We're bidding on a tender from a group of city hospitals and care homes for a wheeled service robot with a touchscreen head. It greets visitors, leads them to a ward, holds video calls and takes small things along behind a hatch that folds down. Plan on 150 a year. Parts and labour should stay under €8,000 each. We're a small special-machinery builder: we can't pay for hardened moulds at that volume, and final assembly is two people.

It works indoors on dry floors. With the hatch shut it has to stay within 600 mm wide, 600 mm long and 1,550 mm tall, and under 55 kg. It carries 5 kg, including a parcel of 200 x 250 x 100 mm, and the open hatch must take 50 N as a tray. It should do at least 1 m/s, cross 8 mm door sills, use 1:12 ramps and stay put on one when the power goes, yet one person must be able to wheel away a dead robot. We need 10 hours on a charge at an average of 60 W. The customer's docks are fixed: two sprung contacts, 62 mm apart, 56 mm above the floor.

The screen should be 13 inches or more, with its middle between 1.1 and 1.4 m up for people sitting and standing. The head turns at least 40 degrees each way by itself; tilting by hand is fine, but a 10 N push on the screen mustn't move it or tip the robot. The tender asks for EN ISO 13482 and a stop button. Their own caretakers must be able to change the battery in half an hour with hex keys.

## Design

The brief describes a tall, light thing that people touch at the top, so I start with stability. A 10 N push at 1.25 m is 12.5 N m. A ramp of 1:12 pulls a 50 kg loaded robot (45 kg plus 5) with 490 x 0.083 = 41 N. The heaviest things go low: a 5.9 kg battery between the wheels, and a steel bottom plate 7.94 mm thick. Aluminium would lose two thirds of that plate's weight exactly where I want it.

**Six wheels on a sill**

Two driven wheels in the middle turn the robot on the spot, with casters in front and behind. Fixed to one rigid plate, this fails. With the front casters on an 8 mm sill, the frame rises about 8 x 205/342 = 5 mm at the axle, and the drive wheels hang in the air. Sprung drive wheels would work, but a spring strong enough for grip also pushes the frame off its casters. So on each side a carrier rocks on a 10 mm pin, with the drive wheel 72 mm behind the pin and the front caster 83 mm ahead. The rear casters are fixed to the plate. The carrier swings from -4.5 to 6 degrees between polyurethane buffers, which lets the drive wheel go 8.5 mm below the casters' plane and 11.5 mm above it.

A geared motor about 100 mm long behind each wheel would end 42 mm from the centreline, and the battery needs 62. Hub motors avoid this. They are bought 165 mm wheels with 4 N m rated and 10 peak. The ramp needs 41 x 0.0825/2 = 1.7 N m each. A square 10 mm sill needs about 5 each by my estimate, for a moment. At 834 degrees a second they could give 1.2 m/s; the wheel driver limits them to 729, which is 1.05 m/s.

Each carrier is milled from 6061. Beside the pin it is two cheeks, 8 mm thick and 22 high, with a 12 mm bore. About 95 N on the tyre at 72 mm gives 6.8 N m there, or 6 N/mm² if both cheeks share it. The wheel stands outboard, so the outer cheek takes more, but 6061 bears many times that. An aluminium pivot block holds the pin, and a round dowel and a diamond pin locate it, so a carrier goes back in the same place after service.

Spring-applied brakes of 3 N m in the hubs hold 2 x 3/0.0825 = 73 N against the ramp's 41. A small reserve pack opens them while a button on the back is held, so a dead robot can be wheeled away.

Someone unsteady may grab the head and pull it forward. The robot then leans 4.5 degrees, until the carriers meet their buffers, and goes over about the front casters. When these trail, they touch the floor only 131 mm ahead of the centre of mass, which I estimate at 0.36 m up: 441 x 0.131/1.25 = 46 N. So two acetal tip stops hang under the nose of the bottom plate, 14 mm above the floor. They land after 3 degrees more, 180 mm ahead of the centre of mass, and the pull must grow to 441 x 0.18/1.25 = 64 N. Casters that point forward take 441 x 0.167/1.25 = 59 N by themselves, so 59 is the least. Casters 35 mm further forward would add 12 N to the 46, no more than the stops do, and would need a longer nose. An 8 mm sill passes 6 mm below the stops, and at the foot of a 1:12 ramp they keep 5 mm.

**Carrying the head without a heavy body**

Self-supporting shells would need ribs and thick walls, and would have to come off for every repair. I use a frame instead. Four posts carry a top plate, and a welded pedestal of 76.2 x 50.8 mm steel tube stands on it. An aluminium box beam crosses the pedestal, and two slotted 20 x 40 extrusions rise to the shoulders. I estimate that a backward push of 49 to 61 N at the screen lifts the front casters, depending on how they have swivelled, so a steady push can't load the tube more. At its foot, 61 x 1.0 m over a section modulus of 12,000 mm³ is 5 N/mm². Stiffness matters here, not strength.

The shells are where the cost limit bites. Suppose a mould costs €50,000. Over three years of 150 robots that is €110 a shell, and with nine shells €1,000 a robot. Vacuum-formed ABS, 3 mm on base and torso and 2.5 on head and liner, needs only simple tools. Both base covers are cut from one formed tub and both skirts from another, so nine shells need seven tools. In return every wall has to lean so that it leaves the tool, and bosses, screw cups and seam tongues are bonded in afterwards. Most small plastic pieces are printed. Brackets are laser-cut and folded. Nothing here needs a hardened mould.

**A door that is also a tray**

The leaf turns on two 4 mm stainless pins at its lower edge. Two telescopic stays hold it level, with a lever of 77 mm about the pins. The worst case is 50 N at the outer edge, 343 mm out, plus the leaf's own 13 N at 168 mm: 19.3 N m, or 125 N per stay. With the load at a corner, one stay takes about 260. They are rated 400 each. Folded plates lead this pull into the hatch frame, past the thin liner. The robot would tip forward about the rockers' pins first: 50 N x 0.367 m is 18 N m, while its weight, centred by estimate 87 mm behind them, resists with 441 x 0.087 = 38. Two magnets hold the leaf shut, and a reed switch blocks driving while it is open.

**A head that turns but doesn't pinch**

The head weighs about 3 kg. As a plate 0.4 m wide its inertia is 0.04 kg m²; reaching 45 degrees a second in 0.1 s takes 0.3 N m. A bought servo drives a hollow shaft through acetal gears of 36 and 90 teeth and gives 1.2 N m rated at the head. A current limit holds the peak to 3 N m, which is 15 N at the head's edge. The shaft runs in two thin-section 35 x 47 bearings. Housing and servo sit in two bores of one plate, which set the gears' 63 mm centre distance. A pin in a slot stops the head at 50 degrees each way. That is 250 degrees of servo travel, inside one turn of its encoder.

Motorised tilt would add a second drive that the brief doesn't ask for. Two torque hinges of 2.5 N m hold the head instead. Leaning 20 degrees back it needs 29 x 0.166 x sin 20 = 1.6 N m, and 10 N at the screen's upper edge adds 2.6. That is 4.2 of 5. The hinges' knurled ends are pressed into the steel yoke, so the tilt has no free play.

**Seeing, stopping, wiring**

A laser scanner looks out through the waist gap. Sonars, a low depth camera and four floor sensors look above and below its plane. For the safety standard, a latching stop button works a two-channel relay. It orders a quick stop, then cuts the drives after 0.8 s. The floor sensors' axes meet the floor 530 mm ahead of the casters. Braking at 1.7 m/s² from 1.2 m/s would take 0.71 s and, with 55 ms of delay, 490 mm, which leaves only 40 ahead of a stair. Hence the driver's limit: from 1.05 m/s braking takes 0.62 s, and the robot stops in 380 mm.

Power climbs mainly by the left column and data by the right. The head's three leads pass through the 25 mm bore of the neck shaft, so panning only twists them. The hub leads have a loop for the carriers' swing.

The base is built first, then the frame, the neck unit from the bench, the torso shells and the head. Battery, covers and skirts go on last and come off with the torso in place. A battery change means four screws in the rear cover, two in the rear skirt and four in the battery gate, plus the sensor, driver and battery plugs.

**Check against the brief**

- Size: met, 484 wide, 543 long and about 1,400 mm tall.
- Mass: met by estimate at 45 kg, or about 46 with the larger battery below; to be weighed.
- Payload: to be tested, because the liner's floor thins as it is drawn. Parcel: met. The compartment is 140 mm deep, 298 high at its back and 232 clear between the stays.
- Hatch, 50 N: to be tested. The stays bear it even at a corner, with 260 N of 400, but the pull also runs through tapping screws in ABS and the frame's glue line.
- Speed: met, 1.05 m/s under the driver's limit, which leaves a little for worn tyres; the wheels could do 1.2.
- Sills: to be tested. The torque is there, but the tyres carry only about 190 N and must push with about 120, so sills are taken slowly. If the tyres slip, the rockers' pins must move nearer the axle, which puts more weight on the tyres.
- Ramp: holding is met, 73 N against 41. Driving is to be tested. A full stop downhill would ask 85 + 41 = 126 N of the same tyres, a friction of 0.66. It would also be 2.5 m/s², and I expect the rear casters to lift at 2.6 when loaded. So the robot goes down slowly and also brakes more gently: with a tilt sensor, the sensor board sets the wheel driver to half the speed and half the braking there, quick stop included. A stop then asks 43 + 41 = 84 N, a friction of 0.44, and 1.7 m/s².
- Wheeling a dead robot: to be tested; I expect about 15 N, with the button held.
- Running time: missed as the battery ages. A new one gives 25.6 V x 25 Ah/60 W = 10.7 h, but once it has lost more than 6% of its capacity, it falls short of 10. It must grow to 30 Ah, which at 80% capacity still gives 25.6 x 30 x 0.8/60 = 10.2 h; that adds about 1.2 kg and, with the same kind of cells, 0.75 litres. Its room in the bay has to be worked out: the shelf lies 2 mm above the battery, leads run close beside it, and the power board and the wheel driver stand at its ends. The model below doesn't have it yet.
- Dock: met for pitch and height, 62 and 56 mm. The contacts end about 12 mm inside the base's rearmost line, so whether the dock's springs reach them is to be tested. If they don't, the contacts must be made longer.
- Screen: met, 15 inches, middle at 1.25 m.
- Head turn: met, 50 degrees each way.
- 10 N push: for the tilt, missed with weak or worn hinges, because it asks 4.2 of the hinges' rated 5 N m, and their tolerance and wear could take a fifth of that, which leaves only 4.0. Hinges of 3 N m must replace them, to keep 2 x 3 x 0.8 = 4.8; the model doesn't have these yet. For tipping, met by estimate; for the pan, met only against a short push. At the screen's side edge it asks 10 x 0.166 = 1.7 N m, between the servo's 1.2 rated and 3 peak. It can bear that only briefly; a lasting push needs a servo rated for 1.7 or more at the head, which the model doesn't have yet. A forward pull is the weaker case: about 31 N lifts the rear casters. Someone unsteady who grabs the head could pull the robot over; with the tip stops this takes about 59 N by estimate, where the casters alone would let it over at 46. A hard grab stays a risk, and that pull has to be measured. If it proves too low, the nose and its stops must reach further forward. A sideways pull on the head has yet to be calculated.
- EN ISO 13482: to be tested. At 1.2 m/s the floor sensors would leave only 40 mm beyond the stopping distance, too little ahead of a stair. Under the driver's limit of 1.05 m/s the robot stops in 1.05²/(2 x 1.7) + 1.05 x 0.055 = 0.38 m, which leaves 150 mm. The standard also wants a risk assessment, and from it the performance levels of the stop circuit, the speed limit and the floor sensors; both are still to be done.
- Battery change: to be tested; ten screws, two sizes of hex key.
- Cost: not costed. Formed shells, shared tools, hand tilt and bought wheels serve it, but parts and hours must be priced against the €8,000 before you bid.
- Final assembly by two people: not shown; the same hours must tell whether two can build 150 a year.

design.py (build123d, millimetres) builds the pieces and their assembly, and ends with product, the parts list, where each made piece names the folder of its shop programs. Its other words: bodies: what moves as one, the first standing still; joins: how the copies of a body hold; joints: a tree, each at 0 in the pose drawn; holds_by: the pair that keeps a setting, or hand, or load; stops: copies that meet at the end of a range; loops: pins that close a linkage; couples: gears, screws, belts and cables; rolls: how it runs on the floor; cables: drawn only; order: each copy with the way it comes from, and how far; show: about six seconds of the product at work; along: threaded on before the wire is fixed; carries: the load of its use; yearly: how many are made in a year; spec: the ratings, loads, sizes and flows of such a product; drives: what moves each axis; tools: tool points with their payload. Part 1 of 5:

FILE: design.py
"""Wheeled service robot with a touchscreen head, a fold-down hatch and two hub-motor wheels."""

import math
from functools import cache

from build123d import *


# ---------------------------------------------------------------- stock and standard sizes
T15, T23, T30, T48, T64, T79 = 1.52, 2.28, 3.04, 4.76, 6.35, 7.94  # sheet gauges
WALL, THIN_WALL = 3, 2.5  # formed ABS: base and torso; head and liner
SEAM, HEAD_GAP = 1.6, 0.4  # between two large shells, and between those of the head
BOND = 0.1  # glue line
PCB_T, BOARD_R, BOARD_HOLE = 1.6, 2, 3.2
CLEAR = {2.5: 2.9, 3: 3.4, 4: 4.5, 5: 5.5, 6: 6.6}  # clearance holes, ISO 273
CLINCH = {3: (4.2, 6.3, 1.5), 4: (5.4, 7.9, 2), 5: (6.4, 8.7, 2), 6: (8.7, 11, 4)}  # shank, body, height
STANDOFF_D = {3: 4.2, 4: 7.1}
STANDOFF_H = {3: 8, 4: 10}
PILOT = 2.3  # for tapping screws 2.9 in ABS
BOSS_D, BOSS_H, BOSS_SEAT_D, BOSS_SEAT, INSERT_D, INSERT_H = 13.8, 20, 14, 0.5, 5, 6  # shell boss with an M4 insert, bonded in a spot-faced seat
EDGE_THREAD, END_THREAD = 12, 15  # depths of blind threads
GROMMET_HOLE, GROMMET_BORE = 30, 24
UP, DOWN, FRONT, BACK, LEFT, RIGHT = (0, 0, 1), (0, 0, -1), (0, -1, 0), (0, 1, 0), (-1, 0, 0), (1, 0, 0)
SIDES = (-1, 1)

# ---------------------------------------------------------------- running gear
# The wheels stand as far out as the skirt allows. On each side a rocking carrier holds the drive wheel and the front caster, and the frame stands on the two pivots and the rear casters:
# all six wheels keep their share of the weight over sills of 10 and ramps of 1:12, and no spring pushes the frame off its casters.
# The tyres carry 190 N, and a sill asks 5 N m of each. The rear casters stay down to 2.9 m/s2, loaded to 2.6; a full stop down the ramp would be 2.5, and with the braking halved there it is 1.7.
TRACK, WHEEL_D, WHEEL_W = 330, 165, 45
AXLE_Z = WHEEL_D / 2
AXLE_D, AXLE_FLATS = 16, 13
CASTER_X, CASTER_FRONT, CASTER_REAR = 95, -155, 187
CASTER_H, CASTER_WHEEL, CASTER_TRAIL, CASTER_W, CASTER_BODY = 73, 65, 18, 42, 15  # twin wheels, for square sills to 10
CASTER_PLATE, CASTER_PLATE_T, CASTER_PITCH, CASTER_STEM = 60, 2.5, 44, (10, 15)  # plates behind, threaded stems in front
PLATE_Z = CASTER_H
PLATE_TOP = PLATE_Z + T79
PLATE_WAIST = [(68, 29), (136, 29), (136, 92), (190, 92), (190, 120)]  # round a wheel and its carrier
PLATE_NOSE, PLATE_TAIL = [(164, 166), (118, 218), (50, 228)], [(172, 188), (146, 222), (116, 250), (50, 262)]
CASTER_WELL, CASTER_WELL_Y = 68, CASTER_FRONT - 3  # in the bottom plate, over each front caster
DROOP, BUMP = 4.5, 6  # degrees that a carrier rocks: its drive wheel goes 8.5 under the casters' plane and 11.5 over it; a ramp's foot or crest takes 3.6, a sill 3.2 and 5.3
ROCKER_X, ROCKER_Y, ROCKER_Z = 110, -72, 98  # the pivot shares out the weight
ROCKER_W, ROCKER_H, ROCKER_WINDOW, ROCKER_WINDOW_R = 50, 22, (34, 62), 5
ROCKER_NOSE, ROCKER_SLANT, ROCKER_STEP, ROCKER_R = (19, 22), -52, 42, 10  # the caster's seat; where the carrier narrows, from the pivot
ROCKER_PIN_D, ROCKER_BUSH_D, ROCKER_FLANGE, ROCKER_FLOAT = 10, 12, (18, 1), 0.2
PIVOT_BLOCK = (ROCKER_WINDOW[0] - 2 * ROCKER_FLANGE[1] - ROCKER_FLOAT, 50, 28)  # stands in the carrier's window, under a front post
PIVOT_DOWEL, PIVOT_DOWEL_Y, PIVOT_DOWEL_IN = (4, 12), 19, 7  # a round dowel in front, a diamond pin behind
BUFFER_D, BUFFER_TIP, BUFFER_H, BUFFER_STUD, BUFFER_Y = 15, 13, 8, 6, (-114, 39)
CARRIER_W, CLAMP_L = 32, 44  # at the axle
CLAMP_X = ROCKER_X + (ROCKER_W - CARRIER_W) / 2
CLAMP_Z = AXLE_Z - AXLE_FLATS / 2  # the cap bears on the axle's lower flat
CLAMP_GAP, CLAMP_PITCH = 0.5, (16, 30)
GROUND_AT, LUG_T, LUG_L, LUG_BARREL = (100, -201), 0.8, 18, 4.5
TIP_STOPS, TIP_STOP_D, TIP_STOP_Z = [(side * 40, -204) for side in SIDES], 15.875, 14  # ahead of the front casters; a ramp's foot takes 9 of the height

# ---------------------------------------------------------------- battery bay and decks
BATTERY = (124, 280, 108)
TRAY_W, TRAY_LIP, TRAY_FLANGE, TRAY_SCREWS = 164, 16, 18, (146, 246)
PAD, PAD_FITTED = (80, 40, 4.5), 3  # foam at both ends of the battery, squeezed by a third
TRAY_END = BATTERY[1] / 2 + PAD_FITTED + T15  # outside of the end walls
GATE_FOOT, GATE_SCREWS = (120, 47), [(side * 50, 183) for side in SIDES]
SHELF_PILLAR_L = BATTERY[2] + 2
SHELF_Z = PLATE_TOP + T15 + SHELF_PILLAR_L
SHELF_SCREWS = (140, 2 * TRAY_END + 21)
BAY_Z = 135  # middle of the boards on the tray's walls
POWER_BOARD, POWER_HOLES = (160, 92), (148, 80)
SENSOR_BOARD, SENSOR_HOLES, SENSOR_Y = (120, 54), (110, 44), -122
DRIVER, DRIVER_HOLES = (150, 97, 31), (140, 70)
COMPUTER, COMPUTER_HOLES = (176, 176, 36), (150, 150)  # round a 170 x 170 mini-ITX board
USB_A, USB_C, JACK, SOCKET_DEPTH = (13, 5.7), (9, 3.4), (7, 7), 6  # openings of the computer's sockets
# x and height on the computer's back: each plug has 24 x 16 to itself, and 40 of length
PORTS = {"video": (30, 26, USB_C), "scanner": (6, 26, USB_A), "antenna": (-18, 26, JACK), "sensors": (-42, 26, USB_A),
         "sound": (30, 10, JACK), "head camera": (6, 10, USB_A), "low camera": (-18, 10, USB_A), "supply": (-42, 10, JACK)}
MAIN_SWITCH, MAIN_SWITCH_AT, MAIN_SWITCH_HOLES = (30, 36, 56), (112, 212), 42  # beside the battery's way out
KNOB_D, KNOB_L, KNOB_Z, KNOB_HOLE = 20, 46, 124, 24  # through the rear cover
RESERVE, RESERVE_AT, RESERVE_HOLES = (80, 36, 52), (144, 152), 90  # 20 AAA cells, which release the brakes
POST_PITCH, POST_D, POST_L = (204, 170), 15.875, 160
FRONT_POST_L = POST_L - PIVOT_BLOCK[2]
DECK_Z = PLATE_TOP + POST_L
DECK_TOP = DECK_Z + T48
DECK_HALF = [(54, -164), (62, -138), (114, -100), (114, 104), (92, 138), (60, 144), (54, 181)]  # leaves the shelf's screws free
HOOK_Z, HOOK_HUB, HOOK_REACH, HOOK_H = 184, (22, 10), 38, 52  # cable hooks on the posts
CLIP_WAY, CLIP_WALL, PLATE_CLIP_Y, COLUMN_CLIP_Z = 20, 1.5, (30, 150), (630, 870)  # cable clips
DECK_GROMMETS = [(side * 70, 120) for side in SIDES]
SPINE_Y = 30  # pedestal, columns and neck stand on this line
FOOT_D, FOOT_PCD, DOWEL_D, DOWEL_TURN = 164, 140, 6, 60  # waist flange: six M6, a dowel and a diamond pin
TUBE, TUBE_WALL, TUBE_L = (76.2, 50.8), 3.175, 201
CROWN, CROWN_HOLES = (130, 58), (106, 30)
BEAM, KEY_WAY = (50.8, 25.4), 11  # box section from the crown to the columns, and the holes that let its screws in
SCANNER_Y, SCANNER_D, SCANNER_Z, SCANNER_H, SCANNER_HOLES = -46, 76, 305, 41, (40, 36)
SCANNER_RISER_Y, SCANNER_FOOT = -82, [(-18, -100), (18, -100)]

# ---------------------------------------------------------------- base shells
CREASE_Z, SKIRT_Z, SKIRT_R, COVER_TOP = 105, 36, 6, 320
TAIL = 35  # the rear half is longer, against a push on the screen
# height, half width, half width of the side facets, front, rear, fullness, what the tail adds
COVER_ROWS = [(CREASE_Z, 219, 219, 254, 254, 2.6, TAIL), (135, 216, 216, 247, 246, 2.6, 32), (164, 210, 211, 236, 234, 2.55, 28), (192, 202, 199, 221, 219, 2.45, 23),
              (222, 188, 168, 200, 202, 2.3, 17), (254, 166, 143, 173, 183, 2.15, 11), (287, 137, 119, 140, 158, 2.05, 5), (COVER_TOP, 104, 97, 106, 132, 2.1, 0)]
# depth under the crease, and the same
SKIRT_ROWS = [(0, 219, 219, 254, 254, 2.6, TAIL), (21, 215, 215, 248, 248, 2.7, TAIL), (41, 210, 210, 241, 241, 2.8, TAIL), (57, 205, 205, 234, 234, 2.9, TAIL),
              (CREASE_Z - SEAM - SKIRT_Z, 198, 198, 227, 227, 3, TAIL)]
PANEL, PANEL_Z, PANEL_DEPTH, PANEL_SLOPE, PANEL_RAMP = (196, 44, 16), 259, 2.5, 42, 33
COVER_SCREW_X, BLOCK, BLOCK_SCREWS = 44, (14, 34, 16), (-15, -27)
SONAR_Z, SONAR_D, SONAR_HOLDER_D, SONAR_HOLDER_L, SONAR_BLEND, SONAR_PROUD = 149, 20, 32, 22, 4, {-1: 5, 1: 8}
SONAR_FRONT_X, SONAR_REAR_X = (-96, 96), (-150, -50, 50, 150)  # rear ones, and the dock receiver between them
NOOK_W, NOOK_BACK, NOOK_R, WINDOW_AT, WINDOW_PITCH = 96, -228, 4, (0, -237, 139), 40
WINDOW, LENS_PITCH, LENS_HOLE = (80, 20, 1.5), 25, 16
DEPTH_CAMERA, DEPTH_CAMERA_GAP, DEPTH_CAMERA_HOLES = (90, 25, 25), 5, 45
CAMERA_FOOT = [(-18, -174), (18, -174)]
CUP_X, CUP_D, CUP_L, CUP_BORE, CUP_FLOOR = 87, 15, 13, 10, 3
CUP_Z = PLATE_Z + T79 / 2
SKIRT_SPACERS, SKIRT_SPACER_D, SKIRT_NECK, SKIRT_PLAY, SKIRT_SLOT = (338, 216), 19.05, 9, 0.6, 10  # slots in the skirt's floor slide onto their necks
CASTER_SWEEP, WHEEL_OPENING = 55, (380, 160)  # in the skirt's floor
CASTER_SWING, SKIRT_TRIM = 5, 15  # a drooping carrier swings its caster forward; the opening follows it, and is routed up into the front corners
STRAP, STRAP_Z, STRAP_SCREW_Y, STRAP_GAP = (36, 12, 8), 122, 10, 0.3  # across the seam of the covers
CONTACT_X, CONTACT_Z, CONTACT_D, CONTACT_L, CONTACT_STUD, CONTACT_HOLE = 31, 56, 15.875, 26, 28, 18
CONTACT_BLOCK, CONTACT_BLOCK_Y, CONTACT_SCREW_X = (80, 16, 28), 208 + TAIL, 18
CAP, CAP_Y, CAP_T = (180, 220), 13, 1.5
CORE, CORE_H, CORE_SCREW_X = (172, 70), 36, 76
PILLAR_L, PILLAR_HOLE = 70, 9
CORE_Z = DECK_TOP + T64 + PILLAR_L
WAIST_OPENING, COVER_OPENING, COVER_OPENING_Y, SCANNER_GAP = (134, 62), (166, 82), 20, 4

# ---------------------------------------------------------------- torso
TORSO_FRONT, TORSO_BACK = 128.5, 114.5  # depths from the seam
# half outline from the waist up: x and z at the seam, x and z of the flat face
TORSO_ROWS = [(0, 381, 0, 497), (30, 381, 25, 497), (58, 381, 48, 497), (84, 381, 69, 497), (106, 381, 87, 497), (128, 381, 104, 497), (150, 382, 121, 497), (174, 386, 139, 497),
              (204, 398, 160, 498), (222, 427, 172, 504), (224, 466, 175, 523), (221, 512, 175, 552), (218, 584, 175, 604), (226, 680, 175, 684), (237, 780, 175, 776),
              (243, 870, 175, 862), (239, 946, 175, 936), (233, 994, 175, 982), (223, 1028, 172, 1006), (196, 1039, 156, 1009), (164, 1041, 134, 1009),
              (136, 1043, 113, 1009), (118, 1044, 98, 1009), (102, 1044, 84, 1009), (78, 1044, 63, 1009), (40, 1044, 32, 1009), (0, 1044, 0, 1009)]
# from the seam to the face: share of the way back to the seam's outline, the same under the hatch and at the belly's tip, share of the depth, of the collar and of the belly
TORSO_SWEEP = [(1, 1, 1, 0, 1, 0), (0.97, 0.99, 0.993, 0.22, 1, 0), (0.94, 0.98, 0.986, 0.44, 1, 0), (0.89, 0.97, 0.979, 0.64, 0.45, 0), (0.79, 0.95, 0.97, 0.81, 0, 0.3),
               (0.6, 0.9, 0.95, 0.93, 0, 1), (0.32, 0.48, 0.5, 0.992, 0, 0.6), (0, 0, 0, 1, 0, 0)]
COLLAR_H, COLLAR_TOP_X, COLLAR_FOOT_X = 19, 104, 132
BELLY, BELLY_X, BELLY_Z, BELLY_TIP_X = 34, 150, 500, 110
BOWL_H, BOWL_BOTTOM_R, BOWL_ROOT_R, BOWL_REACH = 32, 128, 152, 118
NECK_LIP_Z, NECK_LIP_D, WAIST_LIP_Z, WAIST_LIP = 1064, 60, 347, (CORE[0] + 16, CORE[1] + 4)
FACE_Y = SPINE_Y - SEAM / 2 - TORSO_FRONT
REAR_Y = SPINE_Y + SEAM / 2 + TORSO_BACK
GRILLE, GRILLE_X, GRILLE_Z, GRILLE_HOLE, GRILLE_PITCH = (96, 45), 117, 981, 2, 5.2
INLAY_T, LEDGE = 1.5, 2  # grilles and diffuser lie flush, on a ledge of the chest
GLOW_AT, GLOW_D = (-47, 976), 40
TONGUE, TONGUE_GAP, TONGUE_BEND, FRONT_TONGUE_Z, BACK_TONGUE_Z = (20, 16, 3), 0.2, 9, (480, 700, 920), (590, 810)  # across the torso's seam: each leg, width, thickness
# The floor sensors look out from under the hips. Their axes meet the floor 530 beyond the casters and 110 outside the wheels; from 1.05 m/s the robot stops in 380.
HOOD_X, HOOD_DEPTH, HOOD_D, HOOD_H, HOOD_KEY = 174, 42, 32, 15, 4
FLOOR_SENSOR_D, FLOOR_SENSOR_L, FLOOR_SENSOR_AT, FLOOR_SENSOR_DIP = 12, 20, (8, 0, 8), 35
HATCH_Z, FRAME, FRAME_R, FRAME_PROUD, FRAME_T, FRAME_EDGE = 728, (333, 387), 9, 6, 20, 4
OPENING, COLLAR, OPENING_R = (306, 356), (324, 374), 5
LEAF, LEAF_T, LEAF_SUNK, LEAF_R, LEAF_EDGE, EASE = (301, 351), 15, 2, 3.5, 3, 1.5
FIELD_X, FIELD_BOTTOM, FIELD_TOP, FIELD_DEPTH, FIELD_R = 142, -166, 163, 4, 5.5
GRIP_ISLAND, GRIP, GRIP_DEPTH, COVE = (84, 74, 120), (76, 153, 68, 127), 10, 2.286
GROOVE_L, GROOVE_D, GROOVE_W, GROOVE_UNDER = 100, 22, 7, 7.5  # for the fingertips, behind the grip's upper edge
LEAF_Y = FACE_Y - FRAME_PROUD + LEAF_SUNK + LEAF_T  # its back
PIVOT_V = -LEAF[1] / 2 + LEAF_T / 2
PIVOT_Y, PIVOT_Z = LEAF_Y - LEAF_T / 2, HATCH_Z + PIVOT_V
PIN_D, PIN_L, PIN_FIT, PIVOT_BUSH_D, HATCH_OPEN = 4, 40, 0.03, 6, 90
PIN_SEAT, PIN_LOCK, PIN_NECK, PIN_TROUGH = 22, 16, (3, 3.4), (46, 5, 9.8)  # from the leaf's edge: the pin's bore and its set screw; then the trough that it is laid in
LOCK_INSERT, LOCK_SCREW_L = (4, 4), 6  # an M3 insert's hole and length
LINER_PILOT, STAY_PILOT = 9, 8.5  # depths
LINER_Y = FACE_Y - FRAME_PROUD + FRAME_T
LINER, LINER_V, LINER_DEPTH, LINER_DRAFT, LINER_R, LINER_FLANGE = (270, 311), -7.5, 140, 2.6, 20, (326, 376)
STILE_SCREWS, RAIL_SCREWS = [(x * 157.5, v) for x in SIDES for v in (-120, 0, 120)], [(x * 70, v * 182.5) for x in SIDES for v in SIDES]
LINER_SCREWS = STILE_SCREWS + RAIL_SCREWS
MAGNET_D, MAGNET_T, MAGNET_SUNK, MAGNET_X, MAGNET_V = 10, 3, 0.7, 110, 166.5  # two pull across that gap with 9 N each, 6 N m: the leaf opens at 12 N, 19 without the foam
STRIKE, STRIKE_PITCH = (36, 12.7, FRAME_T - LEAF_SUNK - LEAF_T), 24  # the leaf shuts on them
SEAL_W, SEAL_T = 3, 4  # open-cell foam, 4 kPa when squeezed by a quarter: it pushes back with 2.3 N m
REED_X = 10  # the middle magnet faces one blade of the reed switch
STAY_X, STAY_FOOT_V, STAY_FOOT_H, STAY_SCREWS, STAY_ANCHOR = 123, -88, 14, 30, (20, 845)
ANCHOR_X, ANCHOR_SPACER, STAY_PLATE, STAY_WINDOW = 130, (14, 8), (276, 122, 27), (130, 70)
STAY_PLATE_X = ANCHOR_X + ANCHOR_SPACER[1]
SHELL_SCREW_Z, FRONT_BOSS_X, REAR_SCREW_X = (512, 936), 135, 80
DOOR, DOOR_OPENING, DOOR_SCREWS = (280, 340), (230, 290), (258, 318)
STOP_AT, STOP_HOLE, POWER_AT, RESET_AT, RELEASE_AT, POWER_HOLE = (0, 975), 22.3, (130, 975), (-130, 975), (130, 930), 19.2  # 22 and 19 mm panel holes
BUTTONS = [POWER_AT, RESET_AT, RELEASE_AT]
RELAY, RELAY_Y, RELAY_HOLES = (76, 45, 80), 58, 88  # safety relay on the hip plate, behind the rear door
BEAM_Z = DECK_TOP + 2 * T64 + TUBE_L
HIP_Z = BEAM_Z + BEAM[1]
COLUMN_X, COLUMN, COLUMN_L, COLUMN_PORT, COLUMN_THREAD, CROSS_W = 170, (20, 40), 520, 4.2, 17, 364
SHOULDER_Z = HIP_Z + T30 + COLUMN_L
SHOULDER_TOP = SHOULDER_Z + T30
HIP_GROMMETS, HIP_REAR_W = [(side * 112, 62) for side in SIDES], 280  # behind the spine; the hip plate's rear edge reaches past them
CROSS_FRONT = FACE_Y + WALL + BOSS_H - SPINE_Y  # outside of the cross plates' front flanges
CROSS_REAR = REAR_Y - WALL - STANDOFF_H[4] + T30 - SPINE_Y
SPEAKER, SPEAKER_HOLES = (98, 44, BOSS_H), 76
CHEST_BOARD, CHEST_HOLES, CHEST_Z = (128, 52), (118, 42), 971

# ---------------------------------------------------------------- neck
BEARING_BORE, BEARING_D, BEARING_W, BEARING_FIT = 35, 47, 7, 0.01  # 6807, seats k5 and M6
HOUSING_D, HOUSING_H, HOUSING_LIP, HOUSING_FLANGE, HOUSING_FLANGE_T, NECK_PITCH = 57, 47, 3, 96, 6, 60
BEARING_STOP_D, CABLE_BORE, SHAFT_SHOULDER_D, SHAFT_FLANGE, SHAFT_FLANGE_T = 43.5, 25, 38.5, 54, 8
SHAFT_SPIGOT, SHAFT_GAP, GEAR_SCREW_PCD, GEAR_THREAD = 3, 1.5, 30, 6
SHAFT_H = HOUSING_H + SHAFT_GAP + SHAFT_FLANGE_T
NECK_PLATE_HALF, PILOT_FIT = [(100, -55), (CROSS_W / 2, -28), (CROSS_W / 2, 28), (100, 55)], 0.03
GEAR_MODULE, GEAR_TEETH, PINION_TEETH, GEAR_W, GEAR_DROP, BACKLASH = 1, 90, 36, 8, 8, 0.1  # the backlash comes off each wheel's teeth
SERVO_X = GEAR_MODULE * (GEAR_TEETH + PINION_TEETH) / 2
SERVO, SERVO_HOLES, SERVO_Y, HORN_D, HORN_H, HORN_PCD, HORN_PILOT = (28, 52, 34), (22, 44), -10, 20, 4, 14, 8
SERVO_COLLAR, SERVO_GROMMET = (24, 3), (SERVO_X, -74)
PAN_RANGE, PAN_STOP_R, PAN_SLOT = 50, 36, 7  # a pin in a slot of the pan gear keeps the servo within one turn of its encoder
YOKE_Z = SHOULDER_TOP + SHAFT_H
YOKE_W, YOKE_R, YOKE_SCREWS, YOKE_DOWEL_D, YOKE_DOWEL_X = 72, 15, (38, 18), 4, 22
YOKE_STOCK, YOKE_PLAY = 0.6, 0.1  # on each cheek, milled off after bending; between the hinges' collars
TILT_Z, TILT, TILT_DOWN, TILT_UP = 1083, 12, 10, 20  # the head leans back by TILT
HINGE_D, YOKE_BORE, HINGE_COLLAR, STOP_PIN_D, STOP_PIN_L, STOP_PIN_R = 12, 7, 10, 5, 16, 11
HINGE_KNURL = YOKE_BORE + 0.1  # over the hinge's straight knurl, DIN 82 RAA 0.8: it cuts into the yoke's H7 bore, so that the head has no free play
STOP_RELIEF = 0.5  # deepens the yoke's notches, whose height scatters with the bend
HINGE_RECESS, HINGE_FLANGE_T, HINGE_SCREWS = (26, 4), 2, [(side * 9.5, 0) for side in SIDES]
SLEEVE_W, SLEEVE_R, SLEEVE_WALL = 77, 18, 2
FORK_W, FORK_GAP, FORK_DEPTH, FORK_BELOW, FORK_THROAT, FORK_TOP, FORK_R = 106, 80, 36, 15, 20, 29, 12
STOP_PIN_X = YOKE_W / 2 - 4  # inner end of each stop pin
STEM, STEM_R, STEM_TOP, STEM_BORE, STEM_BORE_R = (64, 24), 4, 40, (28, 18), 6
PRONG_TOP, PRONG_SCREWS, PRONG_SCREW_U = 72, (46, 18), 55  # the stem's two prongs take the head carrier

# ---------------------------------------------------------------- head: x, up and forward from the tilt axis
HEAD_SEAM, BEZEL_DEPTH = 14, 22
# half outline from the chin up: x and height at the seam, x and height of the bezel's face
HEAD_ROWS = [(0, 30, 0, 49), (60, 30, 60, 49), (115, 30, 115, 49), (150, 30, 152, 49), (172, 31, 173, 49), (190, 40, 186, 51), (198, 58, 191, 62), (198, 80, 191, 82),
             (198, 120, 191, 120), (198, 170, 191, 170), (198, 220, 191, 220), (198, 255, 191, 252), (198, 276, 191, 271), (194, 291, 188, 283), (180, 295, 176, 286),
             (158, 295, 156, 286), (122, 295, 120, 286), (90, 295, 88, 286), (71, 295, 67, 286), (59, 296, 54, 288), (49, 306, 45, 299), (39, 318, 35, 311),
             (28, 319, 25, 312), (14, 319, 13, 312), (0, 319, 0, 312)]
BEZEL_SWEEP = [(1, 0), (0.88, 0.24), (0.72, 0.5), (0.52, 0.74), (0.27, 0.93), (0, 1)]
HEAD_BACK_SWEEP = [(1, 0), (0.8, 0.26), (0.6, 0.52), (0.32, 0.77), (-0.05, 0.94), (-0.5, 1)]
SCREEN, SCREEN_U = (331, 186), 166  # lit area of a 15.0 inch 16:9 panel
DISPLAY, DISPLAY_BOX, GASKET_FREE, VESA = (346, 206, 11), (200, 120, 8), 1.5, 75  # VESA 75
POD_U, POD_LENS, POD_LENS_X, POD_EYE, POD_EYE_AT, POD_SLIT, POD_SLIT_U = 292, 14, 26, 6, (-15.5, 6), (46, 2.5), 307
HEAD_CAMERA, HEAD_CAMERA_HOLES, POD_WINDOW = (72, 20, 18), 56, (76, 20, 1.5)
BEZEL_BOSSES, HEAD_SPACERS, SPACER_L = (364, 170), (270, 150), 30
CARRIER_SPINE, CARRIER_ARM = 120, 26
BEZEL_INSIDE = HEAD_SEAM + BEZEL_DEPTH - THIN_WALL
CARRIER_F = BEZEL_INSIDE - BOSS_H - T48  # back of the head carrier
STEM_F = CARRIER_F - STEM[1] / 2
HEAD_BACK_DEPTH = HEAD_SEAM - HEAD_GAP - (CARRIER_F - SPACER_L - THIN_WALL)


# ================================================================ helpers
def grid(pitch, centre=(0, 0)):
    """The four corners of a hole pattern."""
    return [(centre[0] + i * pitch[0] / 2, centre[1] + j * pitch[1] / 2) for i in SIDES for j in SIDES]


def ring(diameter, count, start=0, centre=(0, 0)):
    """Points on a pitch circle."""
    turns = [math.radians(start + 360 * k / count) for k in range(count)]
    return [(centre[0] + diameter / 2 * math.cos(t), centre[1] + diameter / 2 * math.sin(t)) for t in turns]


def facing(at, way, across=None):
    """A place whose z points the given way."""
    return Plane(origin=at, z_dir=way, x_dir=across).location


def on(place, points, height=0, flip=False):
    """Places at points of a face, upright or upside down."""
    return [place * Location((x, y, height), (180 * flip, 0, 0)) for x, y in points]


def holes(points, diameter, place=Location(), depth=None, point=False):
    """Cuts holes in the piece being built: down from the place to a depth, or through a wall there."""
    with Locations(*on(place, points)):
        if depth is None:
            Cylinder(diameter / 2, 20, mode=Mode.SUBTRACT)
        else:
            Cylinder(diameter / 2, depth, align=(Align.CENTER, Align.CENTER, Align.MAX), mode=Mode.SUBTRACT)
    if point:
        with Locations(*on(place, points, -depth, flip=True)):
            Cone(diameter / 2, 0, 0.3 * diameter, align=STANDING, mode=Mode.SUBTRACT)


def turned(*profile):
    """A body of revolution about z, from (diameter, z) corners."""
    with BuildPart() as body:
        with BuildSketch(Plane.XZ):
            Polygon(*[(d / 2, z) for d, z in profile], align=None)
        revolve(axis=Axis.Z)
    return body.part


def flange(root, width, leg, t, angle=90):
    """A bend and its leg. root lies on the inside of the bend where it starts: x along it, y out of the sheet, z the way it folds."""
    turn, r = math.radians(angle), bend_radius(t)
    with BuildPart() as bent:
        with BuildSketch(Plane.XZ):
            Rectangle(width, t, align=(Align.CENTER, Align.MAX))
        revolve(axis=Axis((0, 0, r), RIGHT), revolution_arc=angle)
        with Locations(Location((0, r * math.sin(turn), r - r * math.cos(turn)), (angle, 0, 0))):
            Box(width, leg, t, align=(Align.CENTER, Align.MIN, Align.MAX))
    return root * bent.part


def bend_radius(t):
    return math.ceil(1.25 * t)


def fold(at, out, way):
    """The root of a flange that leaves a sheet's edge outward and folds the given way."""
    return facing(at, way, Vector(out).cross(Vector(way)))


def blend(guides, u, v):
    """A point of the fair surface that closed guide outlines span: u runs round them, v from the first (0) to the last (1)."""
    weights = lambda t: [(1 - t) ** 3 / 6, (3 * t**3 - 6 * t**2 + 4) / 6, (-3 * t**3 + 3 * t**2 + 3 * t + 1) / 6, t**3 / 6]
    i, spans = math.floor(u), len(guides) - 1
    k = min(max(math.floor(v * spans), 0), spans - 1)
    across = lambda g: [sum(w * g[(i + j - 1) % len(g)][c] for j, w in enumerate(weights(u - i))) for c in range(3)]
    rows = [across(guides[min(max(k + j - 1, 0), spans)]) for j in range(4)]
    if k == 0:
        rows[0] = [2 * a - b for a, b in zip(rows[1], rows[2])]
    if k == spans - 1:
        rows[3] = [2 * a - b for a, b in zip(rows[2], rows[1])]
    return Vector([sum(w * row[c] for w, row in zip(weights(v * spans - k), rows)) for c in range(3)])


def slopes(guides, u, v, step=0.002):
    """How that point moves with u and with v."""
    return [(blend(guides, u + du, v + dv) - blend(guides, u - du, v - dv)) / (2 * step) for du, dv in ((step, 0), (0, step))]


@cache
def skin(guides, inset=0, past=0, sections=21):
    """The solid within that surface, lofted along z. inset makes it smaller all round; past carries it on beyond its rim."""

    def under(u, v):
        across, along = slopes(guides, u, v)
        return blend(guides, u, v) - across.cross(along).normalized() * inset

    def reaches(u, v, height):
        for _ in range(5):
            if abs(miss := height - under(u, v).Z) > 0.02:
                v += miss / slopes(guides, u, v)[1].Z
        return v

    rim, face, count, ribs = guides[0][0][2] - past, guides[-1][0][2] - inset, 2 * len(guides[0]), []
    for u in (j / 2 for j in range(count)):
        first, last = reaches(u, 0, rim), reaches(u, 1, face)
        rib = [under(u, first + (last - first) * k / sections) for k in range(sections + 1)]
        ribs.append([Vector(rib[0].X, rib[0].Y, rim), *rib[1:-1], Vector(rib[-1].X, rib[-1].Y, face)])
    return Solid.make_loft([Wire(Edge.make_spline(list(points), periodic=True, parameters=list(range(count + 1)))) for points in zip(*ribs)])


def both_sides(half):
    """A closed guide outline from its right half."""
    return tuple(half + [(-x, y, z) for x, y, z in half[-2:0:-1]])


def base_guides(rows):
    """Level outlines of a base shell, flattened at the sides by their facets."""
    guides = []
    for z, half, facet, front, rear, fullness, tail in rows:
        turns = [math.radians(-90 + 9 * k) for k in range(21)]
        reach = [(abs(math.cos(t)) ** fullness + abs(math.sin(t)) ** fullness) ** (-1 / fullness) for t in turns]
        guides.append(both_sides([(min(half * r * math.cos(t), facet), (rear - front) / 2 + ((rear + front) / 2 + tail * (t > 0)) * r * math.sin(t), z)
                                  for t, r in zip(turns, reach)]))
    return tuple(guides)


def torso_guides(depth, belly):
    """Outlines of a torso half from the seam to its flat face, with the collar on top, the belly in front and the bowl underneath."""
    ramp = lambda value, none, full: min(max((value - none) / (full - none), 0), 1)
    guides = []
    for share, side_share, tip_share, deep, collar, swell in TORSO_SWEEP:
        half = []
        for x, z, face_x, face_z in TORSO_ROWS:
            low = ramp(z, BELLY_Z, TORSO_ROWS[0][1])
            low_share = side_share + (tip_share - side_share) * max(1 - (x / BELLY_TIP_X) ** 2, 0) * (belly > 0)
            across, high = face_x + (x - face_x) * share, face_z + (z - face_z) * (share + (low_share - share) * low)
            rise = COLLAR_H * ramp(x, COLLAR_FOOT_X, COLLAR_TOP_X) * (z > GRILLE_Z) * collar * share
            drop = BOWL_H * ramp(math.hypot(across, deep * BOWL_REACH), BOWL_ROOT_R, BOWL_BOTTOM_R) * low * low_share
            half.append((across, high + rise - drop, deep * depth + swell * belly * low * max(1 - (x / BELLY_X) ** 2, 0)))
        guides.append(both_sides(half))
    return tuple(guides)


def head_guides(sweep, depth):
    """Outlines of a head shell from the seam to its flat face."""
    return tuple(both_sides([(fx + (x - fx) * share, fu + (u - fu) * share, deep * depth) for x, u, fx, fu in HEAD_ROWS]) for share, deep in sweep)


def spot(guides, x, z, side=-1):
    """Point and outward normal of a base shell at x and z, on its front (-1) or rear (1)."""
    u, v = (side > 0) * len(guides[0]) / 2, 0.5
    for _ in range(8):
        p, (across, along) = blend(guides, u, v), slopes(guides, u, v)
        v += (z - p.Z) / along.Z
        u += (x - p.X) / across.X
    return p, across.cross(along).normalized()


def flank(guides, z, side):
    """The place on a base shell's left (-1) or right (1) side at a height: z points outward, x backward."""
    u, v = len(guides[0]) / 4, 0.5
    for _ in range(8):
        p, (across, along) = blend(guides, u, v), slopes(guides, u, v)
        v += (z - p.Z) / along.Z
    normal = across.cross(along)
    return facing((side * p.X, 0, z), (side * normal.X, 0, normal.Z), BACK)


def torso_spot(guides, row, way, value, depth, side):
    """The place on a torso half near a row, where x (way 0) or the height (way 1) has a value, at a depth from the seam: z points outward, x away from the seam."""
    u, v = row, 0.1
    for _ in range(8):
        p, (across, along) = blend(guides, u, v), slopes(guides, u, v)
        v += (depth - p.Z) / along.Z
        u += (value - tuple(p)[way]) / tuple(across)[way]
    normal = across.cross(along).normalized()
    return facing(*[(side * q.X, q.Y, q.Z) for q in (p, normal, Vector(UP) - normal * normal.Z)])


def level(normal):
    return Vector(normal.X, normal.Y, 0).normalized()


STANDING = (Align.CENTER, Align.CENTER, Align.MIN)
HANGING = (Align.CENTER, Align.CENTER, Align.MAX)
COVER_GUIDES, SKIRT_GUIDES = base_guides(COVER_ROWS), base_guides(SKIRT_ROWS)
FRONT_GUIDES, BACK_GUIDES = torso_guides(TORSO_FRONT, BELLY), torso_guides(TORSO_BACK, 0)
BEZEL_GUIDES, HEAD_BACK_GUIDES = head_guides(BEZEL_SWEEP, BEZEL_DEPTH), head_guides(HEAD_BACK_SWEEP, HEAD_BACK_DEPTH)

# ================================================================ frames of reference
FLOOR = Location()
SKIRT = Location((0, 0, CREASE_Z - SEAM), (0, 180, 0))
CHEST = facing((0, SPINE_Y - SEAM / 2, 0), FRONT, RIGHT)
REAR = facing((0, SPINE_Y + SEAM / 2, 0), BACK, LEFT)
HATCH = facing((0, LEAF_Y, HATCH_Z), FRONT, RIGHT)  # the leaf's back
LINER_FACE = facing((0, LINER_Y, HATCH_Z), FRONT, RIGHT)  # the frame's back
NECK = Location((0, SPINE_Y, SHOULDER_TOP))
TILT_AXIS = Location((0, SPINE_Y, TILT_Z))
HEAD = TILT_AXIS * Rotation(90 - TILT, 0, 0)
BEZEL = HEAD * Location((0, 0, HEAD_SEAM))
HEAD_BACK = HEAD * Location((0, 0, HEAD_SEAM - HEAD_GAP), (0, 180, 0))
WINDOW_FACE = Location(WINDOW_AT, (90 - WINDOW_PITCH, 0, 0))
CAMERA_SEAT = WINDOW_FACE * Location((0, -DEPTH_CAMERA[1] / 2, -DEPTH_CAMERA_GAP - DEPTH_CAMERA[2] / 2), (-90, 0, 0))  # its underside

HOLDERS = [facing(p + level(n) * SONAR_PROUD[side], level(n)) for side, xs in zip(SIDES, (SONAR_FRONT_X, (*SONAR_REAR_X, 0))) for p, n in (spot(COVER_GUIDES, x, SONAR_Z, side) for x in xs)]
*SONARS, DOCK_RECEIVER = HOLDERS
KNOB_END = facing((MAIN_SWITCH_AT[0], MAIN_SWITCH_AT[1] + MAIN_SWITCH[1] / 2 + KNOB_L, KNOB_Z), BACK)
COVER_SCREWS = [facing(p - n * PANEL_DEPTH * (side < 0), n) for side in SIDES for p, n in (spot(COVER_GUIDES, x * COVER_SCREW_X, PANEL_Z, side) for x in SIDES)]
FLANKS = [flank(COVER_GUIDES, STRAP_Z, side) for side in SIDES]
FLANK_SCREWS = [place * Location((STRAP_SCREW_Y, 0, 0)) for place in FLANKS]
CUP_SPOTS = [spot(SKIRT_GUIDES, x * CUP_X, CREASE_Z - SEAM - CUP_Z, side) for side in SIDES for x in SIDES]
CUP_SLOPE = math.degrees(math.asin(CUP_SPOTS[0][1].Z))
CUP_SUNK = (WALL + 2 * BOND) / math.cos(math.radians(CUP_SLOPE)) + CUP_L
SKIRT_HOLES = [facing(p, level(n), UP) for p, n in CUP_SPOTS]  # in the skirt's own coordinates, the front two first
CUPS = [SKIRT * hole * Location((0, 0, -CUP_SUNK)) for hole in SKIRT_HOLES]
FRONT_HOODS, BACK_HOODS = ([torso_spot(guides, 7, 0, HOOD_X, HOOD_DEPTH, side) for side in SIDES] for guides in (FRONT_GUIDES, BACK_GUIDES))
HOODS = [CHEST * hood for hood in FRONT_HOODS] + [REAR * hood for hood in BACK_HOODS[::-1]]
HOOD_EYE = Location(FLOOR_SENSOR_AT, (0, 90 - FLOOR_SENSOR_DIP, 0))
FLOOR_SENSORS = [hood * HOOD_EYE for hood in HOODS]
TONGUES = [half * torso_spot(guides, 13, 1, z, TONGUE[0] / 2, side) * Location((0, 0, -WALL - TONGUE_GAP))
           for half, guides, heights in ((CHEST, FRONT_GUIDES, FRONT_TONGUE_Z), (REAR, BACK_GUIDES, BACK_TONGUE_Z)) for side in SIDES for z in heights]


# ================================================================ base shells
def panel_cutter(grow):
    """What the shallow front panel takes out of the cover; grow gives the same for the inside."""
    ramp, rings = math.tan(math.radians(PANEL_RAMP)), []
    for inset in (PANEL_DEPTH + 1, -1):
        more = grow * math.tan(math.radians(PANEL_RAMP / 2)) + (PANEL_DEPTH / 2 - inset) / ramp
        outline = Wire.make_rect(PANEL[0] + 2 * more, PANEL[1] + 2 * more)
        outline = outline.fillet_2d(PANEL[2] + more, outline.vertices())
        start = outline.param_at_point((0, PANEL[1] / 2 + more, 0))
        flat = [outline.position_at((start + k / 56) % 1) for k in range(56)]
        rings.append([p - n * (inset + grow) for p, n in (spot(COVER_GUIDES, q.X, PANEL_Z + q.Y * math.cos(math.radians(PANEL_SLOPE))) for q in flat)])
    point, normal = spot(COVER_GUIDES, 0, PANEL_Z)
    flatten = lambda points, off: [p + normal * (off - (p - point).dot(normal)) for p in points]
    wires = [Wire(Edge.make_spline(r, periodic=True, parameters=list(range(57)))) for r in (flatten(rings[0], -40), *rings, flatten(rings[1], 15))]
    return Solid.make_loft(wires, ruled=True).cut(skin(COVER_GUIDES, PANEL_DEPTH + grow))


def nook_cutter(grow):
    """The nook of the low camera: a floor that looks upward, and an upright brow behind it."""
    with BuildPart() as nook:
        with Locations(WINDOW_AT):
            Box(2 * NOOK_W, 70, 140)
        split(bisect_by=Plane(WINDOW_FACE).offset(-grow))
        split(bisect_by=Plane((0, NOOK_BACK, WINDOW_AT[2]), z_dir=(0, -1, 0.04)).offset(-grow))
        for side in SIDES:
            split(bisect_by=Plane((side * NOOK_W / 2, 0, WINDOW_AT[2]), z_dir=(-side, 0, 0.04)).offset(-grow))
        fillet(nook.edges().filter_by(lambda e: e.center().Y > WINDOW_AT[1] - 34 and e.center().Z < WINDOW_AT[2] + 69), NOOK_R + grow)
    return nook.part


def cover_outside(past=0):
    return skin(COVER_GUIDES, 0, past).cut(panel_cutter(0), nook_cutter(0))


def cover_opening():
    """Open toward the seam at its full width, so that each cover slides off past scanner and pillars."""
    with BuildSketch() as opening:
        with Locations((0, COVER_OPENING_Y)):
            RectangleRounded(*COVER_OPENING, 20)
        with Locations((0, SCANNER_Y)):
            Circle(SCANNER_D / 2 + SCANNER_GAP)
            Rectangle(SCANNER_D + 2 * SCANNER_GAP, SPINE_Y - SCANNER_Y, align=(Align.CENTER, Align.MIN))
    return opening.sketch


CORE_SCREWS = [(side * CORE_SCREW_X, SPINE_Y) for side in SIDES]
LENSES = [(k * LENS_PITCH, 0) for k in (-1, 0, 1)]


@cache
def cover_tub():
    """Both covers, as they are formed."""
    with BuildPart() as tub:
        add(cover_outside())
        add(skin(COVER_GUIDES, WALL, 1).cut(panel_cutter(WALL), nook_cutter(WALL)), mode=Mode.SUBTRACT)
        extrude(Pos(0, 0, COVER_TOP) * cover_opening(), amount=2 * WALL, both=True, mode=Mode.SUBTRACT)
        for holder in HOLDERS:
            holes([(0, 0)], SONAR_HOLDER_D, holder * Location((0, 0, 5)), depth=SONAR_HOLDER_L + 5)
        for screw in COVER_SCREWS + FLANK_SCREWS:
            holes([(0, 0)], CLEAR[4], screw)
    return tub.part


def make_front_cover():
    with BuildPart() as cover:
        add(cover_tub())
        split(bisect_by=Plane.XZ.offset(SEAM / 2))
        holes(LENSES, LENS_HOLE, WINDOW_FACE * Location((0, 0, 1)), depth=WALL + 2)
    return cover.part


def make_rear_cover():
    with BuildPart() as cover:
        add(cover_tub())
        split(bisect_by=Plane.XZ.offset(-SEAM / 2), keep=Keep.BOTTOM)
        holes([(0, 0)], KNOB_HOLE, KNOB_END, depth=KNOB_L)
    return cover.part


def make_cover_strap():
    """Bonded inside the front cover; the rear cover is screwed to its free end."""
    with BuildPart() as strap:
        extrude(rounded(STRAP, 3), amount=-STRAP[2])
        holes([(STRAP_SCREW_Y, 0)], INSERT_D)
    return strap.part


def skirt_opening():
    front = CASTER_FRONT - CASTER_SWING
    with BuildSketch() as opening:
        with Locations((0, (front + CASTER_REAR) / 2)):
            RectangleRounded(2 * (CASTER_X + CASTER_SWEEP), CASTER_REAR - front + 2 * CASTER_SWEEP, CASTER_SWEEP)
        RectangleRounded(*WHEEL_OPENING, 14)
    return opening.sketch


def skirt_slots():
    with BuildSketch() as slots:
        with GridLocations(SKIRT_SPACERS[0], 0, 2, 1):
            SlotCenterToCenter(SKIRT_SPACERS[1] + 4, SKIRT_SLOT, rotation=90)
    return slots.sketch


SKIRT_FLOOR = Location((0, 0, CREASE_Z - SEAM - SKIRT_Z))
CONTACT_HOLES = [facing((side * CONTACT_X, CONTACT_BLOCK_Y + CONTACT_L + 20, CREASE_Z - SEAM - CONTACT_Z), BACK) for side in SIDES]


def skirt_tub(wall, past=0):
    """Both halves, solid and upside down: wall = 0 is the outside, WALL the room in it."""
    with BuildPart() as tub:
        add(skin(SKIRT_GUIDES, wall, past))
        fillet(tub.faces().sort_by(Axis.Z)[-1].edges(), SKIRT_R - wall)
    return tub.part


def skirt_half(side, screw_holes):
    with BuildPart() as skirt:
        add(skirt_tub(0))
        add(skirt_tub(WALL, 1), mode=Mode.SUBTRACT)
        split(bisect_by=Plane((0, side * SEAM / 2, 0), z_dir=(0, side, 0)))
        for opening, depth in ((skirt_opening(), SKIRT_TRIM), (skirt_slots(), 2 * WALL)):
            extrude(SKIRT_FLOOR * opening, amount=depth, both=True, mode=Mode.SUBTRACT)
        for hole in screw_holes:
            holes([(0, 0)], CUP_BORE, hole)
    return skirt.part


def make_front_skirt():
    return skirt_half(-1, SKIRT_HOLES[:2])


def make_rear_skirt():
    with BuildPart() as skirt:
        add(skirt_half(1, SKIRT_HOLES[2:]))
        for hole in CONTACT_HOLES:
            holes([(0, 0)], CONTACT_HOLE, hole, depth=CONTACT_L + 8)
    return skirt.part


SKIRT_DROP = PLATE_Z - SKIRT_Z
SKIRT_SPACER = [(0, -SKIRT_DROP - 2), (SKIRT_SPACER_D - 2, -SKIRT_DROP - 2), (SKIRT_SPACER_D, -SKIRT_DROP - 1), (SKIRT_SPACER_D, -SKIRT_DROP), (SKIRT_NECK, -SKIRT_DROP),
                (SKIRT_NECK, WALL + SKIRT_PLAY - SKIRT_DROP), (SKIRT_SPACER_D, WALL + SKIRT_PLAY - SKIRT_DROP), (SKIRT_SPACER_D, 0), (0, 0)]


def make_skirt_spacer():
    """Hangs under the bottom plate; the skirt's floor slides into its groove."""
    with BuildPart() as spacer:
        add(turned(*SKIRT_SPACER))
        holes([(0, 0)], 6, depth=END_THREAD)
        holes([(0, 0)], 5, depth=END_THREAD + 4, point=True)
    return spacer.part


TIP_STOP_L = PLATE_Z - TIP_STOP_Z
TIP_STOP = [(0, -TIP_STOP_L), (TIP_STOP_D - 2, -TIP_STOP_L), (TIP_STOP_D, 1 - TIP_STOP_L), (TIP_STOP_D, 0), (0, 0)]


def make_tip_stop():
    """Hangs under the bottom plate's nose, and lands on the floor when someone pulls the head forward."""
    with BuildPart() as stop:
        add(turned(*TIP_STOP))
        holes([(0, 0)], 6, depth=END_THREAD)
        holes([(0, 0)], 5, depth=END_THREAD + 4, point=True)
    return stop.part


def make_screw_cup():
    """Bonded behind a skirt hole, so that the screw lies deep."""
    with BuildPart() as cup:
        Cylinder(CUP_D / 2, 2 * CUP_L, align=STANDING)
        split(bisect_by=Plane(Location((0, 0, CUP_L), (0, CUP_SLOPE, 0))), keep=Keep.BOTTOM)
        holes([(0, 0)], CUP_BORE, Location((0, 0, 2 * CUP_L)), depth=2 * CUP_L - CUP_FLOOR)
        holes([(0, 0)], CLEAR[4])
    return cup.part


def make_base_cap():
    """Bonded under the waist core; the covers slide in beneath it."""
    with BuildPart() as cap:
        with BuildSketch():
            with Locations((0, CAP_Y)):
                Ellipse(CAP[0] / 2, CAP[1] / 2)
            with Locations((0, SPINE_Y)):
                RectangleRounded(*WAIST_OPENING, 5, mode=Mode.SUBTRACT)
            with Locations((0, SCANNER_Y)):
                Circle(SCANNER_D / 2 + 1, mode=Mode.SUBTRACT)
                Rectangle(SCANNER_D / 2, SPINE_Y - SCANNER_Y, align=(Align.CENTER, Align.MIN), mode=Mode.SUBTRACT)
        extrude(amount=CAP_T)
        holes(CORE_SCREWS, PILLAR_HOLE)
    return cap.part


def make_waist_core():
    with BuildPart() as core:
        with BuildSketch():
            RectangleRounded(*CORE, 24)
        extrude(amount=CORE_H)
        with BuildSketch(Plane.XY.offset(WALL)):
            RectangleRounded(CORE[0] - 2 * WALL, CORE[1] - 2 * WALL, 24 - WALL)
        extrude(amount=CORE_H, mode=Mode.SUBTRACT)
        with BuildSketch():
            RectangleRounded(WAIST_OPENING[0], WAIST_OPENING[1] - 1, 5)
        extrude(amount=WALL, mode=Mode.SUBTRACT)
        holes([(x, 0) for x, _ in CORE_SCREWS], CLEAR[4])
    return core.part


SONAR_HOLDER = [(SONAR_D, -SONAR_HOLDER_L), (SONAR_HOLDER_D - 1.1, -SONAR_HOLDER_L), (SONAR_HOLDER_D - BOND, 0.5 - SONAR_HOLDER_L), (SONAR_HOLDER_D - BOND, 0), (SONAR_D, 0)]


def make_sonar_holder():
    with BuildPart() as holder:
        add(turned(*SONAR_HOLDER))
        fillet(holder.faces().sort_by(Axis.Z)[-1].outer_wire().edges(), SONAR_BLEND)
    return holder.part


def make_camera_window():
    with BuildPart() as window:
        with BuildSketch():
            SlotOverall(*WINDOW[:2])
        extrude(amount=WINDOW[2])
    return window.part


def make_shell_boss():
    with BuildPart() as boss:
        with Locations((0, 0, -BOSS_SEAT)):
            Cylinder(BOSS_D / 2, BOSS_H + BOSS_SEAT, align=STANDING)
        Hole(INSERT_D / 2)
    return boss.part

# ================================================================ torso shells and hatch
def torso_body(guides, wall, past=0):
    """A torso half, solid, with the lips round neck and waist: wall = 0 is its outside, WALL the room in it. past lets rim and lips run on."""
    more = WALL - wall
    with BuildPart() as body:
        for end, way, (width, depth) in ((NECK_LIP_Z + past, 1, (NECK_LIP_D, NECK_LIP_D)), (WAIST_LIP_Z - past, -1, WAIST_LIP)):
            with BuildSketch(Plane.XZ.offset(-end)) as lip:
                with Locations((0, -past)):
                    Rectangle(width + 2 * more, depth / 2 + more + past, align=(Align.CENTER, Align.MIN))
                fillet(lip.vertices().group_by(Axis.Y)[-1], depth / 2 + more - 1)
            extrude(amount=way * (30 + past))
        add(skin(guides, wall, past))
    return body.part


GRILLES = [(side * GRILLE_X, GRILLE_Z) for side in SIDES]


def inlay_cutouts(grow):
    """The outlines of both grilles and the diffuser, larger or smaller all round."""
    with BuildSketch() as cutouts:
        with Locations(*GRILLES):
            SlotOverall(GRILLE[0] + 2 * grow, GRILLE[1] + 2 * grow)
        with Locations(GLOW_AT):
            Circle(GLOW_D / 2 + grow)
    return cutouts.sketch


def boss_seats(points, height):
    """Places on the inside of a shell's flat face, looking inward."""
    return on(Location(), points, height, flip=True)


def cut_seats(seats):
    for seat in seats:
        holes([(0, 0)], BOSS_SEAT_D, seat * Location((0, 0, 1)), depth=1 + BOSS_SEAT)


def cut_hoods(hoods):
    for hood in hoods:
        holes([(-HOOD_D / 2, 0)], HOOD_KEY + 2 * BOND, hood)
        holes([(0, 0)], HOOD_D, hood)


def hatch_cutout():
    with BuildSketch() as cutout:
        with Locations((0, HATCH_Z)):
            RectangleRounded(COLLAR[0] + 4 * BOND, COLLAR[1] + 4 * BOND, OPENING_R + 2 * BOND)
    return cutout.sketch


def make_torso_front():
    with BuildPart() as shell:
        add(torso_body(FRONT_GUIDES, 0))
        add(torso_body(FRONT_GUIDES, WALL, 1), mode=Mode.SUBTRACT)
        face = Location((0, 0, TORSO_FRONT))
        extrude(face * hatch_cutout(), amount=2 * WALL, both=True, mode=Mode.SUBTRACT)
        extrude(face * inlay_cutouts(-LEDGE), amount=2 * WALL, both=True, mode=Mode.SUBTRACT)
        extrude(face * inlay_cutouts(BOND), amount=INLAY_T, both=True, mode=Mode.SUBTRACT)
        cut_seats(CHEST_SEATS)
        cut_hoods(FRONT_HOODS)
    return shell.part


def make_grille():
    """Perforated, and bonded flush into the chest."""
    rows = [((i + j % 2 / 2) * GRILLE_PITCH, j * GRILLE_PITCH * math.sqrt(3) / 2) for j in range(-6, 7) for i in range(-12, 13)]
    inside = lambda x, y: math.hypot(max(abs(x) - (GRILLE[0] - GRILLE[1]) / 2, 0), y) <= (GRILLE[1] - GRILLE_HOLE) / 2 - LEDGE
    with BuildPart() as grille:
        with BuildSketch():
            SlotOverall(*GRILLE)
        extrude(amount=INLAY_T)
        holes([p for p in rows if inside(*p)], GRILLE_HOLE)
    return grille.part


def door_cutout():
    with BuildSketch() as cutout:
        with Locations((0, HATCH_Z)):
            RectangleRounded(*DOOR_OPENING, 15)
    return cutout.sketch


REAR_SCREWS = [(side * REAR_SCREW_X, z) for side in SIDES for z in SHELL_SCREW_Z]
FRONT_BOSSES = [(side * FRONT_BOSS_X, z) for side in SIDES for z in SHELL_SCREW_Z]
DOOR_HOLES = grid(DOOR_SCREWS, (0, HATCH_Z))
CHEST_SEATS, DOOR_SEATS = boss_seats(FRONT_BOSSES, TORSO_FRONT - WALL), boss_seats(DOOR_HOLES, TORSO_BACK - WALL)


def make_torso_back():
    with BuildPart() as shell:
        add(torso_body(BACK_GUIDES, 0))
        add(torso_body(BACK_GUIDES, WALL, 1), mode=Mode.SUBTRACT)
        face = Location((0, 0, TORSO_BACK))
        extrude(face * door_cutout(), amount=2 * WALL, both=True, mode=Mode.SUBTRACT)
        holes(REAR_SCREWS + DOOR_HOLES, CLEAR[4], face)
        holes([STOP_AT], STOP_HOLE, face)
        holes(BUTTONS, POWER_HOLE, face)
        cut_seats(DOOR_SEATS)
        cut_hoods(BACK_HOODS)
    return shell.part


def make_seam_tongue():
    """Bonded inside one torso half with its rib against the rim; the other half slides over its tapered end."""
    leg, width, t = TONGUE
    rim, drop = -leg / 2 - 2 * BOND, math.tan(math.radians(TONGUE_BEND))
    root, rib = rim - 0.9, 1.2
    with BuildPart() as tongue:
        with BuildSketch(Plane.XZ):
            Polygon((leg / 2, -t), (leg / 2, 0), (rim, 0), (rim, rib), (root, rib), (root, 0), (root - leg / 2, -drop * leg / 2), (root - leg, 1 - t - drop * leg),
                    (root - leg, -t - drop * leg), (root, -t), align=None)
        extrude(amount=width / 2, both=True)
    return tongue.part


def make_sensor_hood():
    """Bonded into a keyed hole under the hip, it aims a floor sensor."""
    with BuildPart() as hood:
        Cylinder(HOOD_D / 2 - BOND, HOOD_H, align=STANDING)
        fillet(hood.edges().group_by(Axis.Z)[-1], 5)
        split(bisect_by=Plane(HOOD_EYE), keep=Keep.BOTTOM)
        add(turned((0, -10), (HOOD_D - 1.2, -10), (HOOD_D - 2 * BOND, -9.5), (HOOD_D - 2 * BOND, 0.4), (HOOD_D + 4, 2.4), (HOOD_D + 4, 2.8), (0, 2.8)))
        with Locations((-HOOD_D / 2, 0, 2.8)):
            Cylinder(HOOD_KEY / 2, 7, align=HANGING)
        holes([(0, 0)], FLOOR_SENSOR_D + 2 * BOND, HOOD_EYE, depth=FLOOR_SENSOR_L)
        holes([(2, 0)], 6, HOOD_EYE, depth=2 * FLOOR_SENSOR_L)
    return hood.part


def make_rear_door():
    with BuildPart() as door:
        with BuildSketch():
            RectangleRounded(*DOOR, 20)
            with Locations((0, -100), (0, 100)), GridLocations(12, 0, 15, 1):
                SlotOverall(50, 4, rotation=90, mode=Mode.SUBTRACT)  # vents
        extrude(amount=WALL)
        holes(grid(DOOR_SCREWS), CLEAR[4])
    return door.part


def make_diffuser():
    with BuildPart() as diffuser:
        Cylinder(GLOW_D / 2, INLAY_T, align=STANDING)
    return diffuser.part


def rounded(size, radius):
    with BuildSketch() as outline:
        RectangleRounded(*size[:2], radius)
    return outline.sketch


FRAME_PIVOTS = [facing((side * COLLAR[0] / 2, PIVOT_V, LINER_Y - PIVOT_Y), (side, 0, 0)) for side in SIDES]
LEAF_PIVOTS = [facing((side * LEAF[0] / 2, PIVOT_V, LEAF_T / 2), (side, 0, 0)) for side in SIDES]
PIN_OUT = (COLLAR[0] - LEAF[0]) / 2 - 0.5
PIN_LOCKS = [(side * (LEAF[0] / 2 - PIN_LOCK), PIVOT_V) for side in SIDES]
PIN_NECKS = (PIN_L - PIN_OUT - PIN_LOCK, 3.5)  # from its inner end: for the set screw, and for the blade that draws it back


def make_hatch_frame():
    with BuildPart() as frame:
        extrude(rounded(COLLAR, OPENING_R), amount=FRAME_T - FRAME_PROUD)
        extrude(Pos(0, 0, FRAME_T) * rounded(FRAME, FRAME_R), amount=-FRAME_PROUD)
        fillet(frame.edges().group_by(Axis.Z)[-1], FRAME_EDGE)
        extrude(rounded(OPENING, OPENING_R), amount=FRAME_T, mode=Mode.SUBTRACT)
        fillet(frame.faces().sort_by(Axis.Z)[-1].inner_wires()[0].edges(), EASE)
        holes([(x, -v) for x, v in LINER_SCREWS], PILOT, Rotation(180, 0, 0), depth=LINER_PILOT, point=True)
        for pivot in FRAME_PIVOTS:
            holes([(0, 0)], PIVOT_BUSH_D, pivot, depth=10)
    return frame.part


def leaf_field():
    """The sunk field of the leaf, which leaves a rim and the island of the grip."""
    wide, narrow, low = GRIP_ISLAND
    half = [(FIELD_X, FIELD_BOTTOM), (FIELD_X, FIELD_TOP), (wide, FIELD_TOP), (narrow, low)]
    with BuildSketch() as field:
        Polygon(*half, *[(-x, v) for x, v in half[::-1]], align=None)
        fillet(field.vertices(), FIELD_R)
    return field.sketch


def leaf_grip():
    wide, high, narrow, low = GRIP
    with BuildSketch() as grip:
        Polygon((narrow, low), (wide, high), (-wide, high), (-narrow, low), align=None)
        fillet(grip.vertices(), FIELD_R)
    return grip.sketch


GROOVE_V = GRIP[1] + GROOVE_UNDER - GROOVE_D / 2
LEAF_MAGNETS = [(k * MAGNET_X, MAGNET_V) for k in (-1, 0, 1)]
